We supply plumbers and refrigeration fitters, who bend small tube by hand on site and now carry a separate tool for each size.
We want one two-handed tube bender for the three small sizes, at 30,000 a year.

1. Tube: 1/4, 5/16 and 3/8 in outside diameter (6.35, 7.94 and 9.53 mm), in soft copper, aluminium and steel with walls up to 0.7 mm. No loose parts to change or lose.
2. Angle: any bend up to 90°, with at least 10° more for springback. Mark at least 0, 30, 45, 60 and 90°. Before springback, the reading must hold within 2° for every size.
3. Centre-line bend radius: 30 mm or less, but not under two tube diameters.
4. Marks for placing a bend at a measured length, true within 1.5 mm.
5. The tube must go in at any point along its length, without threading from an end. One person does it all with two hands.
6. The steel tubes take up to 16 N m (3/8 in), 11 N m (5/16 in) and 6.6 N m (1/4 in) to bend. The pull, square to the moving handle with the other held firm, must not pass 150 N.
7. At 100° of bend, gloved fingers need 50 mm between the handles where the hands hold them.
8. No permanent set in the tool at 1.5 times the hardest work.
9. Bends without kinks or nicks, round enough for ordinary fittings.
10. Closed, no longer than 240 mm and no thicker than 50 mm. Mass up to 350 g.
11. 25,000 bends without loose joints, carried in damp vans without rusting.
12. A mid-priced tool: cost matters more than looks.

# The design

**What the tube asks of the tool**

The tube wraps round a grooved former. A hook holds its tail, and a shoe presses it into the former's groove just ahead of the bend. With the hook bearing 32 mm from the former's axis, the 3/8 in steel tube loads it with 16 N m / 0.032 m = 500 N. The shoe bears 30.7 mm out and takes 16 / 0.0307 = 520 N. The 5/16 in tube gives about 340 and 360 N, and the 1/4 in tube about 210 and 215 N.

**Getting a tube in at mid-run**

The simplest layout fixes the shoe to a handle that turns directly on the former's axis. The shoe then keeps a constant distance from the former and can't back away from the tube, so the tube must be threaded in from an end. That fails need 5.

I therefore hang the shoe handle on a link, with one pin at the former's axis and another 47 mm away. The shoe swings clear, the tube is laid in, and the shoe closes on it. A lug under the shoe handle then meets the link's edge, and from there link and shoe turn as one lever.

A second link on top would support both ends of the pins, but it would cover the scale and the way in for the tube. The link lies underneath only, and the pins stand up from it as cantilevers.

**Three grooves, one hook, one zero**

Three formers side by side would need three hooks and three shoes. Stacking the grooves on one wall costs only height. The hook's top is 36 mm above the link and the link is 8 mm thick, 44 mm in all.

The largest groove goes lowest. Tube heights over the link are 8.2, 18.8 and 28 mm, and the 5/16 in tube tips the pivots most: 358 N × 18.8 mm = 6.7 N m. With the order reversed, the 3/8 in tube would sit about 26 mm up and tip them with more than 13 N m.

Equal bend radii look natural, but the tubes' outer sides would then differ by 1.6 mm at the hook. Over 32 mm that is nearly 3° of lost angle for the smallest tube. I make the radii 23.8, 24.8 and 25.8 mm, largest tube first. The outer sides then lie 28.6, 28.8 and 29.0 mm from the axis and follow the 1° draft of the hook's face. Slack is about 0.12 mm at the hook, 0.18 mm at the shoe and 0.08 mm in the former. The 0.1 mm play in each bore also lets the castings lean, by up to 0.29 mm together at the top groove: 0.67 / 31 mm = 1.2°.

**The way past the hook**

Between the former's crest at 25 mm and the hook's face at 28.8 mm there is only 3.8 mm, too little for any of the tubes. Behind zero I cut the former's wall back along a slanted face and bevel the hook opposite. That leaves a slanting slot about 14 mm wide at mid-height. The tube drops in aslant and is swung straight.

The hook's face is skewed 2°, so its far edge bears first. That gives the longest lever and so the smallest force. The edge is rounded to 2 mm to spare the tube.

**Handles and hands**

A pull square to the shoe handle, 105 mm along its grip, acts 151 mm from the centre pin. The shoe's friction, taken as 0.2 × 520 N at 28.6 mm, adds 3 N m. The pull is 19 / 0.151 = 126 N, and I size the grip for 130 N.

A straight shoe handle would come within 45 to 32 mm of the other grip at 100°. Cranked 15° away, it leaves about 60 mm or more.

Each grip is 12.7 mm wide and 12.5 mm high, with a panel sunk from both faces. The I-section that remains has a modulus of about 280 mm³, so 130 N × 105 mm gives about 50 MPa in the shoe handle. The fixed grip has a lever of about 123 mm to its neck and bears about 57 MPa.

**Making the shoe close before the bend starts**

One hand pulls on two pivots in series, and the shoe's must turn first. The hand's lever is 142 mm about the shoe pin and at most 142 + 47 = 189 mm about the centre pin. The centre must therefore drag at least 1.33 times as much. One curved spring washer sits under the shoe pin's head and two nested ones under the centre pin's, for twice the drag. The same friction keeps the handles where they are left.

**Castings, link and pins**

Both handles are pressure die-cast in aluminium A380 and painted. At 30,000 a year the dies should pay for themselves, and grooves, panels and scale ticks come out of them finished. Iron castings of this shape would bring the tool to about 600 g.

The casting asks for draft, 2° on most outer walls, pockets that core the undersides, and grooves that open toward one slide in each die, so that no seam marks the tube. After painting, one set-up skims the scale bright, spot-faces the washer seat and reams the 8 mm bore. The sunk ticks keep their paint.

The hook's root is the critical place. The 5/16 in tube bends the 7 mm keel under it with 340 N × 19.3 mm = 6.6 N m. Over a section 13 mm wide that is about 60 MPa. Where the plate joins the hook the stress is higher, and a 4 mm blend eases it.

The link is blanked from 8 mm mild steel and zinc plated. Its two holes are drilled and reamed in one jig, because their distance sets the gap at the shoe.

The pins are shoulder rivets, cold headed and zinc plated. Screws and nuts could work loose and would need setting. The 7.9 mm body is pressed 5 mm into the link and seats on a cone, which fixes the head's height, so riveting can't clamp the joint. At the link's face the pin bears 6.7 N m / 48.4 mm³ = 138 MPa.

The only bought parts are the three washers, DIN 137 A, 8.4 × 15 × 0.5 mm.

**Order of assembly**

1. Grease the soles and lay both castings on the link, with the lug against its leading edge.
2. Grease the bores. Put two washers in the centre seat and one in the shoe's.
3. Press both pins in from above until their shoulders seat.
4. Turn the tool over, support the heads and rivet the tails flush.
5. Check the swing and the zero, and bend a sample in each groove.

**Check against the brief**

1. Tube sizes: met, with one fixed groove for each.
2. Angle: met. The stroke runs past 120°, with ticks every 15°. The ticks have no numerals yet, and the die must add them. Reading: up to 1.2° as drawn, to be tested.
3. Radius: met, 23.8 to 25.8 mm, and about 2.5 diameters for the largest tube.
4. Length marks: to be tested. As drawn they are exact for 5/16 in and up to 1 mm out for the other two, against 1.5 mm. The 3/8 in tube lies 21 mm below them, so sighting can use up the rest. They need letters too.
5. Loading at mid-run: met. The order of closing is to be tested.
6. Pull: 126 N with assumed friction, or 140 N with the hand 15 mm farther in, to be tested.
7. Finger room: met, about 60 mm at the least.
8. Overload: to be tested. I estimate about 90 MPa at the keel and more where the plate joins the hook, against a yield of 160. The pins reach 207 MPa, and their steel's yield must be confirmed. The stress at the plate's joint and the pins' pressure in the link's 5 mm sockets must be worked out before release.
9. Quality of bend: to be tested.
10. Size: met, 217 mm long and 44 mm thick. Mass: about 285 g by estimate, to be weighed.
11. Life and rust: to be tested. To save cost the pivots are greased and have no bushes. The bores bear about 19 MPa at their ends, the castings slide on painted soles, and the lug stops on a blanked edge.
12. Cost: not costed. Dies and parts must be quoted first.

One thick place remains in the head of each casting and may be porous. No machining opens it, but the first castings must be cut there to check.

design.py (build123d, millimetres) builds the pieces and their assembly, and ends with product, the parts list, where each made piece names the folder of its shop programs. Its other words: bodies: what moves as one, the first standing still; joins: how the copies of a body hold; joints: a tree, each at 0 in the pose drawn; after: joints that move first; holds_by: the pair that keeps a setting, or hand, or load; flexible: thin and springy; stops: copies that meet at the end of a range; springs: their two ends; order: each copy with the way it comes from, and how far; show: about six seconds of the product at work; stands: false if it is held, hung or bolted down; set: formed after fitting; yearly: how many are made in a year; spec: the ratings, loads, sizes and flows of such a product.

FILE: design.py
"""Three-groove 90 degree hand tube bender: two die-cast handles, riveted to a link."""
from math import cos, pi, radians, sin, tan

from build123d import *


# Grooves for inch copper tube (ASTM B280) of 3/8, 5/16 and 1/4 in: outside diameter, bend radius, height over the link
# The radii bring each tube's outer side to the hook's drafted face, so that one zero serves all three
TUBES = [(9.53, 23.8, 8.2), (7.94, 24.8, 18.8), (6.35, 25.8, 28)]
GROOVE_PLAY, SHOE_GAP = 0.08, 0.1  # on the tube's radius, 0.05 once painted; between tube and shoe
GROOVE_FLARE, CREST_R = 5, 0.5

# Angles on the scale
BEND, LAG = 110, 4  # where the shoe stands; on its stop it leads the link by LAG
BEND_MIN, BEND_MAX = -13.7, 123.8  # the link meets the hook's keel; the grips meet
SHOE_OPEN = 189.3  # from zero, the shoe handle swings open until its neck meets the hook

# Both castings; z = 0 slides on the link
GRIP_Z, PART_Z, DECK_Z, PAD_Z, SCALE_Z = 1.5, 7.5, 14, 15, 34  # grip's underside, parting, grip's top, pad, scale face
DRAFT, CORE_DRAFT, EDGE_R, CORNER_R = 2, 4, 0.8, 1.5
GRIP_W, TIP_R, TIP_SLANT = 12.7, 2, 45
RIM, PANEL_DEPTH, PANEL_DRAFT, PANEL_R = 2.2, 3, 8, 1.5  # sunk panel of each grip
BORE = 8  # reamed
SEAT_D, SEAT_Z = 15.5, 14.7  # spring washer's seat, spot-faced to this height over the sole
TICK_W, TICK_DEPTH, TICK_DRAFT = 0.8, 0.4, 20
MARK_DEPTH = 0.2  # round ejector marks
WALL, POCKET_R, CHANNEL_Z, POCKET_Z = 4, 2, 6, 8  # pockets that core the undersides
REACH = 40  # outlines run out this far where another feature trims them

# Form handle; the centre pin is the origin, and zero on the scale lies along +x
FORM_IN, FORM_TIP, NECK_R = 21.3, -159, 14  # the grip's inner side, its point, and its blend into the plate
FORM_OUT = FORM_IN + GRIP_W
BACK, BACK_ANGLE = 12.5, 186  # the plate's back edge, which also ends the segment
SEGMENT_R, FLANGE_R = 25, 24.4  # crests between the grooves; lowest crest
BOWL_R, BOWL_DRAFT, BOWL_FROM, BOWL_TO = 18.5, 5, 230, 17  # inside of the segment's wall
RELIEF, RELIEF_ANGLE, RUN_OUT, PLATE_Z = 22.3, 40, 4, 3  # behind zero: relieved face, lean of the grooves, plate's top
PAD_R, PAD_CORNER, PAD_ANGLE = 15, 3, 116  # pad under the pin's head
TAIL_ANGLE = 100  # the pad's edge blunts the wall's pointed tail
RING_R, RING_W, RING_FROM, RING_TO = 11.5, 7, -110, 10  # pocket round the pin's boss
SLOT_AT, SLOT_L, SLOT_W = 8.3, 11, 3.5  # pocket between the boss and the back edge
FORM_MARK, FORM_MARK_D = (15.5, 28.5), 8
ANGLE_STEP, ANGLE_TICKS = 15, [5.5, 3, 3, 5.5, 3, 3, 5.5]  # lengths of the ticks from 0 to 90
HOOK_X, HOOK_Y, HOOK_Z = 28.8, 20, 36  # the hook's face, near side and top
HOOK_SKEW, HOOK_DRAFT, HOOK_FILLET, BITE_R = 2, 1, 5, 2  # its face, and the rounded edge that holds the tube
HOOK_TOP, HOOK_SLOPE, HEEL_R = 3.8, 7, 11.5  # its back
BEVEL, BEVEL_ANGLE, BEVEL_DRAFT, BEVEL_R = 38, 45, 4, 7  # its lead-in for the tube
TAPER, TAPER_ANGLE = 35.5, 80  # the plate's outer edge runs into the hook's rounded one
PLATE_EDGE = FLANGE_R + (PART_Z - PLATE_Z) * tan(radians(DRAFT))  # its inner edge, where the draft meets the parting
BLEND_R = 4  # from that edge into the hook's near side
KEEL_Z = PART_Z - HEEL_R
KEEL_START, KEEL_RAMP = -7, 15  # where the keel rises into the sole

# Shoe handle; its pin is the origin, and the grooves face -x
LINK_PITCH, SHOE_R, BOSS_R = 47, 27, 9  # from the centre pin: shoe pin, shoe's face
CENTRE_X, CENTRE_Y = -LINK_PITCH * cos(radians(LAG)), -LINK_PITCH * sin(radians(LAG))
FACE_X = CENTRE_X + SHOE_R
SHOE_NOSE, SHOE_END, SHOE_END_ANGLE, SHOE_CORNER = 110, 41.5, 260, 3  # the shoe's two ends
SHOE_TOP, SHOE_SLOPE, SHOE_FILLET = 6, 13, 4  # its scale face and sloping back
CRANK, CRANK_Y, SHOE_GRIP = 15, -38.5, 135  # the grip's angle, start and length
WAIST, WAIST_R, THROAT_R = 10, 55, 6  # blends from the head into the grip
PANEL_START, PANEL_RAMP, SOLE_END, SOLE_RAMP = 5, 15, 13, 25  # along the grip, and their slopes
MARK_R, SHOE_TICK = TUBES[1][1], 3  # the shoe's marks suit the middle groove; their length
SHOE_TICKS = [MARK_R * k for k in (0, tan(pi / 8), pi / 2 - 1, 1)]  # zero, 45 degree line, right and left marks
LEAD_Y, LEAD_L, LEAD_ANGLE = -34, 8, 10  # each groove flares at its leading end
SHOE_MARK, SHOE_MARK_D = (0.2, -18), 6.5
SHOE_POCKETS = [(-11.5, -4, 7, 10), (-6.5, -26.5, 17, 23), (-1.5, -14, 7, 13)]  # middle, width and length
SHOE_POCKET_Z = 11.5  # their depth
LUG_X, LUG_L, LUG_W, LUG_H = -13, 11, 4, 5  # stop lug

# Link, pins and washers
LINK_W, LINK_T = 18, 8
PIN_D, HEAD_D, HEAD_H, HEAD_EDGE, PIN_FILLET = BORE - 0.1, 14, 3.5, 1, 0.3
SOCKET_D, SOCKET_L = PIN_D - 0.02, 5  # the pin's full body is pressed this deep into the link and carries the bending
TAIL_D, SINK_D, DRILL_POINT = 6, 9, 118  # riveted tail and its countersink; the shoulder seats on the drill's cone
MOUTH_D = 8.4  # chamfer that leads the pin into the link
SHOULDER_L = (PIN_D - TAIL_D) / 2 / tan(radians(DRILL_POINT / 2))
WASHER_BORE, WASHER_D, WASHER_T, WASHER_FREE = 8.4, 15, 0.5, 1.7  # DIN 137 form A (curved) for M8
WASHER_GAP = 1.2  # each washer is pressed 0.5 and gives about 100 N; 0.7 is left before it is flat
HEAD_Z = SEAT_Z + WASHER_GAP
FORM_SEAT_Z = SEAT_Z - WASHER_T  # two nested washers give the centre pivot twice the drag, so the shoe closes first

# Places in the product
ZERO = -90  # the way that zero on the scale points
LINK_ANGLE = ZERO - BEND + LAG


def polar(radius, angle):
    return Vector(radius * cos(radians(angle)), radius * sin(radians(angle)))


def lean(height, angle):
    return height * tan(radians(angle))


def edge(distance, angle, origin=(0, 0)):
    """The straight line that faces this angle, at this distance from the origin."""
    return Axis(Vector(origin) + polar(distance, angle), polar(1, angle + 90))


def outline(*sides):
    """The face inside these (line, radius), anticlockwise; each radius rounds the corner where its line starts."""
    lines, radii = zip(*sides)
    with BuildSketch() as sketch:
        with BuildLine():
            FilletPolyline([a.intersect(b) for a, b in zip(lines[-1:] + lines[:-1], lines)], radius=radii, close=True)
        make_face()
    return sketch.sketch


def drafted(shape, z0, z1, angle=DRAFT, radius=0):
    """The shape at height z0, drawn to z1 with its sides leaning in and its far edges rounded."""
    with BuildPart() as prism:
        with BuildSketch():
            add(shape)
        extrude(amount=abs(z1 - z0))
        draft(prism.faces().filter_by(Plane.XY, reverse=True), Plane.XY, angle)
        if radius:
            fillet(prism.edges().group_by(Axis.Z)[-1], radius)
    return Pos(0, 0, z0) * (prism.part if z1 > z0 else prism.part.mirror(Plane.XY))


def beyond(distance, angle):
    """A large square that lies outside edge(distance, angle)."""
    return Rot(0, 0, angle) * Pos(distance + REACH, 0) * Face.make_rect(2 * REACH, 2 * REACH)


def disc(diameter, at=(0, 0)):
    return Pos(at) * Face(Wire.make_circle(diameter / 2))


def tick(length, start):
    """A scale mark that runs along +x from start, sunk in the scale face."""
    mark = Pos(start + length / 2, 0) * Face.make_rect(length, TICK_W)
    return drafted(mark, SCALE_Z, SCALE_Z - TICK_DEPTH, TICK_DRAFT)


def segment_profile():
    """What lies outside the segment's crests and grooves, as radius and height."""
    with BuildSketch() as profile:
        land = TUBES[0][2]
        Polygon((FLANGE_R - lean(PLATE_Z, DRAFT), 0), (2 * REACH, 0), (2 * REACH, SCALE_Z), (SEGMENT_R, SCALE_Z),
                (SEGMENT_R, land), (FLANGE_R + lean(land - PLATE_Z, DRAFT), land), align=None)
        for tube, radius, z in TUBES:
            centre, r = Vector(radius, z), tube / 2 + GROOVE_PLAY
            top, bottom = centre + polar(r, 90 + GROOVE_FLARE), centre + polar(r, -90 - GROOVE_FLARE)
            with BuildLine():
                ThreePointArc(top, centre - (r, 0), bottom)
                Polyline(bottom, bottom + polar(r, -GROOVE_FLARE), top + polar(r, GROOVE_FLARE), top)
            make_face()
        fillet([v for v in profile.vertices() if FLANGE_R < v.X < REACH and PLATE_Z < v.Y < SCALE_Z], CREST_R)
    return profile.sketch


def segment_plan():
    """The pad round the centre pin, on to the segment's wall."""
    return outline((edge(BACK, BACK_ANGLE), PAD_CORNER), (edge(REACH, 270), 0), (edge(REACH, 0), 0),
                   (edge(PAD_R, TAIL_ANGLE), 0), (edge(PAD_R, PAD_ANGLE), PAD_R))


def segment_wall():
    """The curved wall before its grooves are cut: a bowl whose floor is the pad under the pin's head."""
    with BuildPart() as wall:
        add(drafted(segment_plan(), PART_Z, SCALE_Z))
        bowl = outline((edge(REACH, 180), 0), (edge(BOWL_R, BOWL_FROM), 0), (edge(BOWL_R, BOWL_TO), BOWL_R), (edge(REACH, 90), 0))
        add(drafted(bowl, SCALE_Z, PAD_Z, BOWL_DRAFT, CORNER_R), mode=Mode.SUBTRACT)
    return wall.part


def hook_post():
    """The post that holds the tube's tail, with the keel that ties it under the plate."""
    bite, top = (0, TUBES[1][2]), (lean(HOOK_Z - TUBES[1][2], HOOK_DRAFT) + HOOK_TOP, HOOK_Z)
    start = (KEEL_START - HOOK_X, 0)
    side = outline((edge(0, 180, start), 0), (edge(0, 270 - KEEL_RAMP, start), 0), (edge(-KEEL_Z, 270), HEEL_R),
                   (edge(0, HOOK_SLOPE, top), HEEL_R), (edge(HOOK_Z, 90), 0), (edge(0, 180 - HOOK_DRAFT, bite), 0),
                   (edge(PLATE_Z, 90), HOOK_FILLET))
    plan = outline((edge(HOOK_Y, 90), 0), (edge(REACH, 0), 0), (edge(FORM_OUT, 90), 0), (edge(REACH, 180), 0))
    blend = outline((edge(BOWL_R, 0), 0), (edge(HOOK_Y - 2 * BLEND_R, 90), 0), (edge(PLATE_EDGE, RUN_OUT), 0),
                    (edge(HOOK_Y, 90), BLEND_R), (edge(REACH, 0), 0), (edge(FORM_IN, 90), 0))
    with BuildPart() as hook:
        with BuildSketch(Plane((HOOK_X, FORM_OUT, 0), polar(1, HOOK_SKEW), polar(1, HOOK_SKEW - 90))):
            add(side)
        extrude(amount=REACH, both=True)
        add(drafted(plan, PART_Z, HOOK_Z) + drafted(plan, PART_Z, KEEL_Z) + drafted(blend, PART_Z, 0), mode=Mode.INTERSECT)
        fillet([e for e in hook.edges() if e.center().X < HOOK_X + 1 and e.center().Y > FORM_OUT - 1 and e.center().Z > PLATE_Z], BITE_R)
        fillet([e for e in hook.edges() if e.center().X > HOOK_X + HOOK_TOP and e.bounding_box().size.Z > 1], EDGE_R)
        add(drafted(beyond(-BEVEL, 180 + BEVEL_ANGLE), HOOK_Z, PLATE_Z, BEVEL_DRAFT, BEVEL_R), mode=Mode.SUBTRACT)
    return hook.part


def make_form_handle():
    back, front, end, outer = edge(BACK, BACK_ANGLE), edge(REACH, 270), edge(REACH, 0), edge(FORM_OUT, 90)
    body = outline((edge(FORM_IN, 90), TIP_R), (back, NECK_R), (front, 0), (end, 0), (outer, 0),
                   (edge(0, 90 + TIP_SLANT, (FORM_TIP, FORM_IN)), TIP_R))
    with BuildPart() as form:
        # Grip and plate, with a sole under the head
        add(drafted(body, PART_Z, DECK_Z, radius=EDGE_R))
        add(drafted(body, PART_Z, GRIP_Z, radius=EDGE_R))
        add(drafted(outline((back, 0), (front, 0), (end, 0), (outer, 0)), PART_Z, 0, radius=EDGE_R))
        add(segment_wall())
        # The sunk panel widens into the plate, up to the pad
        rim_in, rim_out, rim_end = edge(FORM_IN + RIM, 90), edge(FORM_OUT - RIM, 90), edge(RELIEF - RIM, RELIEF_ANGLE)
        rim_tip = edge(-RIM, 90 + TIP_SLANT, (FORM_TIP, FORM_IN))
        with BuildSketch(mode=Mode.PRIVATE) as panel:
            add(outline((rim_in, PANEL_R), (edge(BACK - RIM, BACK_ANGLE), NECK_R + RIM), (edge(0, 90), 0), (rim_end, 0),
                        (rim_out, POCKET_R), (rim_tip, POCKET_R)))
            add(segment_plan(), mode=Mode.SUBTRACT)
            corners = panel.vertices().filter_by_position(Axis.Y, 0, FORM_IN).sort_by(Axis.X)
            fillet([corners[0], corners[-1]], PANEL_R)
        add(drafted(panel.sketch, DECK_Z, DECK_Z - PANEL_DEPTH, PANEL_DRAFT, EDGE_R), mode=Mode.SUBTRACT)
        # Behind zero the wall is relieved down to the plate, so that the tube can be tilted in
        add(drafted(beyond(RELIEF, RELIEF_ANGLE), SCALE_Z, PLATE_Z, radius=CORNER_R), mode=Mode.SUBTRACT)
        # Grooves: round the segment, and straight on behind zero
        profile = (Plane.XZ * segment_profile()).face().rotate(Axis.Z, RUN_OUT)
        revolve(profile, -Axis.Z, 180, mode=Mode.SUBTRACT)
        extrude(profile, REACH, dir=polar(1, 90 + RUN_OUT), mode=Mode.SUBTRACT)
        # The hook stands on the plate's end
        add(drafted(beyond(TAPER, TAPER_ANGLE), PLATE_Z, 0), mode=Mode.SUBTRACT)
        add(hook_post())
        # Pockets in the underside keep the walls even
        channel = outline((rim_in, PANEL_R), (rim_end, POCKET_R), (rim_out, POCKET_R), (rim_tip, POCKET_R))
        add(drafted(channel, KEEL_Z, CHANNEL_Z, DRAFT, EDGE_R), mode=Mode.SUBTRACT)
        pocket = outline((edge(BACK - RIM - 1, BACK_ANGLE), POCKET_R), (edge(BORE / 2 + WALL, 90), POCKET_R),
                         (edge(BOWL_R - WALL, BOWL_TO), POCKET_R), (edge(HOOK_Y - 1, 90), POCKET_R))
        add(drafted(pocket, 0, POCKET_Z, CORE_DRAFT, EDGE_R), mode=Mode.SUBTRACT)
        with BuildSketch(mode=Mode.PRIVATE) as round_boss:
            SlotArc(Edge.make_circle(RING_R, start_angle=RING_FROM, end_angle=RING_TO), RING_W)
            with Locations(polar(SLOT_AT, BACK_ANGLE)):
                SlotOverall(SLOT_L, SLOT_W, rotation=BACK_ANGLE + 90)
        for pocket in round_boss.faces():
            add(drafted(pocket, 0, PAD_Z - WALL, CORE_DRAFT, EDGE_R), mode=Mode.SUBTRACT)
        # Scale, ejector mark, and the pivot bore with its washer seat
        for k, length in enumerate(ANGLE_TICKS):
            add(Rot(0, 0, -k * ANGLE_STEP) * tick(length + 1, BOWL_R - 1), mode=Mode.SUBTRACT)
        add(drafted(disc(FORM_MARK_D, FORM_MARK), PLATE_Z, PLATE_Z - MARK_DEPTH, TICK_DRAFT), mode=Mode.SUBTRACT)
        with Locations((0, 0, PAD_Z)):
            CounterBoreHole(BORE / 2, SEAT_D / 2, PAD_Z - FORM_SEAT_Z)
    return form.part


def grip_edge(across):
    """A line along the shoe's grip, this far outward of its middle."""
    return edge(across, CRANK, (0, CRANK_Y))


def grip_end(along):
    """A line across the shoe's grip, this far along it."""
    return edge(along, CRANK - 90, (0, CRANK_Y))


def grip_point(along, z=0):
    return Vector(0, CRANK_Y, z) + polar(along, CRANK - 90)


def make_shoe_handle():
    tip = grip_point(SHOE_GRIP) - polar(GRIP_W / 2, CRANK)
    nose, face, end = edge(BOSS_R, SHOE_NOSE), edge(SHOE_CORNER / 2 - FACE_X, 180), edge(SHOE_END, SHOE_END_ANGLE)
    head = [(edge(BOSS_R, -WAIST), WAIST_R), (nose, BOSS_R), (face, SHOE_CORNER), (end, SHOE_CORNER),
            (grip_edge(-GRIP_W / 2), THROAT_R)]
    body = outline((edge(0, CRANK - TIP_SLANT, tip), TIP_R), (grip_edge(GRIP_W / 2), TIP_R), *head)
    sole = outline((grip_end(SOLE_END), 0), (grip_edge(GRIP_W / 2), 0), *head)
    panel = outline((edge(-RIM, CRANK - TIP_SLANT, tip), PANEL_R), (grip_edge(GRIP_W / 2 - RIM), TIP_R),
                    (grip_end(PANEL_START), CORNER_R), (grip_edge(RIM - GRIP_W / 2), CORNER_R))
    with BuildPart() as shoe:
        # Grip and boss, with a sole that runs out into the grip, and a pad under the pin's head
        add(drafted(body, PART_Z, DECK_Z, radius=EDGE_R))
        add(drafted(body, PART_Z, GRIP_Z, radius=EDGE_R))
        rise = Plane(grip_point(SOLE_END, 2 * GRIP_Z), z_dir=polar(lean(1, SOLE_RAMP), CRANK + 90) + (0, 0, 1))
        add(drafted(sole, PART_Z, 0, radius=EDGE_R).solid().split(rise))
        add(drafted(disc(2 * BOSS_R), PART_Z, PAD_Z, radius=EDGE_R / 2))
        # The sunk panel, which rises in a ramp toward the head
        ramp = Plane(grip_point(PANEL_START, DECK_Z), z_dir=polar(lean(1, PANEL_RAMP), CRANK - 90) + (0, 0, 1))
        add(drafted(panel, DECK_Z, DECK_Z - PANEL_DEPTH, PANEL_DRAFT, EDGE_R).solid().split(ramp), mode=Mode.SUBTRACT)
        # The shoe: a wall with a sloping back
        with BuildPart() as wall:
            with BuildSketch(Plane.XZ):
                slope = edge(0, SHOE_SLOPE, (FACE_X + SHOE_TOP, SCALE_Z))
                add(outline((edge(PART_Z, 90), 0), (edge(0, 0), 0), (edge(DECK_Z, 90), 0), (slope, SHOE_FILLET),
                            (edge(SCALE_Z, 90), 0), (edge(REACH, 180), 0)))
            extrude(amount=2 * REACH, both=True)
            plan = outline((nose, 0), (face, SHOE_CORNER), (end, SHOE_CORNER), (edge(-BORE / 2, 0), 0))
            add(drafted(plan, PART_Z, SCALE_Z), mode=Mode.INTERSECT)
            back = wall.faces().sort_by(lambda f: f.normal_at().X * f.area)[-1]
            fillet(back.edges().sort_by(SortBy.LENGTH)[:2], EDGE_R)
        # Its face and three straight grooves
        with BuildSketch(Plane.XZ) as grooves:
            with Locations((FACE_X, 0)):
                Rectangle(REACH, SCALE_Z, align=(Align.MAX, Align.MIN))
            for tube, radius, z in TUBES:
                with Locations((CENTRE_X + radius + SHOE_GAP, z)):
                    Circle(tube / 2 + GROOVE_PLAY)
            fillet([v for v in grooves.vertices() if abs(v.X - FACE_X) < 0.01 and 0.1 < v.Y < SCALE_Z - 0.1], 2 * CREST_R)
        extrude(amount=2 * REACH, both=True, mode=Mode.SUBTRACT)
        # The leading end of each groove bears the load as it slides: a flare keeps it from scraping the tube
        for tube, radius, z in TUBES:
            with Locations(Plane((CENTRE_X + radius + SHOE_GAP, LEAD_Y, z), z_dir=(0, -1, 0))):
                Cone(tube / 2, tube / 2 + lean(LEAD_L, LEAD_ANGLE), LEAD_L, align=(Align.CENTER, Align.CENTER, Align.MIN), mode=Mode.SUBTRACT)
        # The stop lug lies against the link's leading edge
        lug = Rot(0, 0, LAG) * Pos(LUG_X, -(LINK_W + LUG_W) / 2) * Face.make_rect(LUG_L, LUG_W)
        add(drafted(lug, 0, -LUG_H, radius=EDGE_R))
        # Pockets in the underside keep the walls even
        add(drafted(panel, 0, CHANNEL_Z, CORE_DRAFT, EDGE_R), mode=Mode.SUBTRACT)
        with BuildSketch(mode=Mode.PRIVATE) as pockets:
            for x, y, width, length in SHOE_POCKETS:
                with Locations((x, y)):
                    Rectangle(width, length)
            fillet(pockets.vertices(), POCKET_R)
        for pocket in pockets.faces():
            add(drafted(pocket, 0, SHOE_POCKET_Z, CORE_DRAFT, EDGE_R), mode=Mode.SUBTRACT)
        # Scale, ejector mark, and the pivot bore with its washer seat
        for y in SHOE_TICKS:
            add(Pos(0, CENTRE_Y - y) * tick(SHOE_TICK + 1, FACE_X - 1), mode=Mode.SUBTRACT)
        add(drafted(disc(SHOE_MARK_D, SHOE_MARK), DECK_Z, DECK_Z - MARK_DEPTH, TICK_DRAFT), mode=Mode.SUBTRACT)
        with Locations((0, 0, PAD_Z)):
            CounterBoreHole(BORE / 2, SEAT_D / 2, PAD_Z - SEAT_Z)
    return shoe.part


def make_link():
    with BuildPart() as link:
        with BuildSketch():
            SlotCenterToCenter(LINK_PITCH, LINK_W)
        extrude(amount=LINK_T)
        # From the top: the pin's socket, the cone that its shoulder seats on, and the tail's countersink
        with GridLocations(LINK_PITCH, 0, 2, 1):
            with Locations((0, 0, LINK_T)):
                CounterSinkHole(SOCKET_D / 2, MOUTH_D / 2, SOCKET_L, counter_sink_angle=90)
            with Locations((0, 0, LINK_T - SOCKET_L)):
                CounterSinkHole(TAIL_D / 2, SOCKET_D / 2, counter_sink_angle=DRILL_POINT)
            with Locations(Plane.XY.reverse()):
                CounterSinkHole(TAIL_D / 2, SINK_D / 2, counter_sink_angle=90)
    return link.part


def make_pivot_pin():
    """A shoulder rivet as set; z = 0 is the link's top, and the shoulder lies deep in the link."""
    top, sink = HEAD_Z + HEAD_H, (SINK_D - TAIL_D) / 2
    with BuildPart() as pin:
        with BuildSketch(Plane.XZ):
            with BuildLine():
                FilletPolyline((0, -LINK_T), (SINK_D / 2, -LINK_T), (TAIL_D / 2, sink - LINK_T), (TAIL_D / 2, -SOCKET_L - SHOULDER_L),
                               (PIN_D / 2, -SOCKET_L), (PIN_D / 2, HEAD_Z), (HEAD_D / 2, HEAD_Z), (HEAD_D / 2, top - HEAD_EDGE),
                               (HEAD_D / 2 - HEAD_EDGE, top), (0, top), radius=[0] * 3 + [PIN_FILLET] * 6 + [0], close=True)
            make_face()
        revolve(axis=Axis.Z)
    return pin.part


def make_wave_washer():
    """At its free height; its edges grip the seat, and its crown slides under the pin's greased head."""
    r, bow = WASHER_D / 2, WASHER_FREE - WASHER_T
    with BuildPart() as washer:
        with BuildSketch(Plane.XZ):
            with BuildLine():
                for z in (0, WASHER_T):
                    ThreePointArc((-r, z), (0, z + bow), (r, z))
                for x in (-r, r):
                    Line((x, 0), (x, WASHER_T))
            make_face()
        extrude(amount=WASHER_D, both=True)
        Cylinder(r, 4 * WASHER_FREE, mode=Mode.INTERSECT)
        Hole(WASHER_BORE / 2)
    return washer.part


CENTRE_PIN = Vector(0, 0, LINK_T)
SHOE_PIN = CENTRE_PIN + polar(LINK_PITCH, LINK_ANGLE)

WASHERS = [("form", CENTRE_PIN + (0, 0, SEAT_Z)), ("shoe", SHOE_PIN + (0, 0, SEAT_Z)), ("form", CENTRE_PIN + (0, 0, FORM_SEAT_Z))]

if __name__ == "__main__":
    pin, washer = make_pivot_pin(), make_wave_washer()
    assembly = Compound(children=[
        Location(CENTRE_PIN, ZERO) * make_form_handle(),  # Form handle-1
        Location(SHOE_PIN, ZERO - BEND) * make_shoe_handle(),  # Shoe handle-1
        Location(polar(LINK_PITCH / 2, LINK_ANGLE), LINK_ANGLE) * make_link(),  # Link-1
        *[Location(at) * pin for at in (CENTRE_PIN, SHOE_PIN)],  # Pivot pin
        *[Location(at) * washer for _, at in WASHERS],  # Wave washer
    ])

product = {
    "name": "Three-groove hand tube bender",
    "yearly": 30000,
    "pieces": {
        # The scale faces and the hook's tip are skimmed bright after painting; the ticks keep their paint
        "Form handle": {"folder": "form_handle", "material": "aluminium A380", "finish": "#38343a paint"},
        "Shoe handle": {"folder": "shoe_handle", "material": "aluminium A380", "finish": "#38343a paint"},
        "Link": {"folder": "link", "material": "mild steel S235", "finish": "zinc steel"},
        "Pivot pin": {"folder": "pivot_pin", "material": "cold-heading steel C10C", "finish": "zinc steel", "set": True},
        "Wave washer": {"bought": "curved spring washer DIN 137 A, 8.4 x 15 x 0.5, 1.7 free", "material": "spring steel",
                        "finish": "zinc steel", "flexible": True},
    },
    "bodies": {
        "form": ["Form handle-1", "Wave washer-1", "Wave washer-3"],
        "link": ["Link-1", "Pivot pin-1", "Pivot pin-2"],
        "shoe": ["Shoe handle-1", "Wave washer-2"],
    },
    "joins": [[pin, "Link-1", how] for pin in ("Pivot pin-1", "Pivot pin-2") for how in ("press", "stake")],
    "joints": [
        {"name": "bend", "type": "hinge", "on": "form", "moves": "link", "at": CENTRE_PIN, "axis": [0, 0, -1],
         "range": [BEND_MIN - BEND, BEND_MAX - BEND], "holds_by": ["Wave washer-1", "Pivot pin-1"]},
        # This is the range at zero on the scale; it varies with the link's place
        {"name": "open", "type": "hinge", "on": "link", "moves": "shoe", "at": SHOE_PIN, "axis": [0, 0, 1],
         "range": [0, SHOE_OPEN], "after": {"bend": -BEND}, "holds_by": ["Wave washer-2", "Pivot pin-2"]},
    ],
    "springs": [{"copy": f"Wave washer-{k}", "from": [body, at], "to": ["link", at + (0, 0, WASHER_GAP)]}
                for k, (body, at) in enumerate(WASHERS, 1)],
    "stops": [
        {"joint": "bend", "at": BEND_MIN - BEND, "between": ["Link-1", "Form handle-1"]},
        {"joint": "bend", "at": BEND_MAX - BEND, "between": ["Shoe handle-1", "Form handle-1"]},
        {"joint": "open", "at": 0, "between": ["Shoe handle-1", "Link-1"]},
        {"joint": "open", "at": SHOE_OPEN, "between": ["Shoe handle-1", "Form handle-1"]},
    ],
    "order": [
        {"put": ["Link-1"]},
        {"put": ["Form handle-1", "Shoe handle-1"], "from": [0, 0, 1], "travel": 20},
        {"put": ["Wave washer-3"], "from": [0, 0, 1], "travel": 25},
        {"put": ["Wave washer-1", "Wave washer-2"], "from": [0, 0, 1], "travel": 25},
        {"put": ["Pivot pin-1", "Pivot pin-2"], "from": [0, 0, 1], "travel": 50},
    ],
    "show": [
        {"move": {"bend": -BEND}, "seconds": 1.4},
        {"move": {"open": 110}, "seconds": 1},
        {"move": {"open": 0}, "seconds": 1},
        {"move": {"bend": 90 - BEND}, "seconds": 2.2},
        {"move": {"bend": 0}, "seconds": 0.6},
    ],
    "stands": False,  # it is held in both hands
    "spec": {
        "size": [None, 210, None],
        # The hardest rated work is steel tube with a 0.7 wall: 16 N m in 3/8 in, 11 N m in 5/16 in, 6.6 N m in 1/4 in
        "loads": [
            {"on": "Shoe handle-1", "newtons": 130, "way": polar(-1, ZERO - BEND + CRANK),
             "at": SHOE_PIN + grip_point(SHOE_GRIP - 30, PART_Z).rotate(Axis.Z, ZERO - BEND)},
            *[{"on": "Form handle-1", "newtons": newtons, "way": polar(1, ZERO),
               "at": CENTRE_PIN + Vector(HOOK_X, FORM_OUT - BITE_R, z).rotate(Axis.Z, ZERO)}
              for newtons, (_, _, z) in zip((500, 340, 210), TUBES)],
            *[{"on": "Shoe handle-1", "newtons": newtons, "way": polar(1, ZERO - BEND),
               "at": SHOE_PIN + Vector(CENTRE_X + radius + tube / 2, LEAD_Y, z).rotate(Axis.Z, ZERO - BEND)}
              for newtons, (tube, radius, z) in zip((520, 360, 215), TUBES)],
            # The 5/16 in tube tips each pivot most, with 6.7 N m
            *[{"on": f"Pivot pin-{k}", "newtons": 420, "way": polar(way, LINK_ANGLE), "at": at + (0, 0, HEAD_Z)}
              for k, way, at in ((1, -1, CENTRE_PIN), (2, 1, SHOE_PIN))],
        ],
    },
}
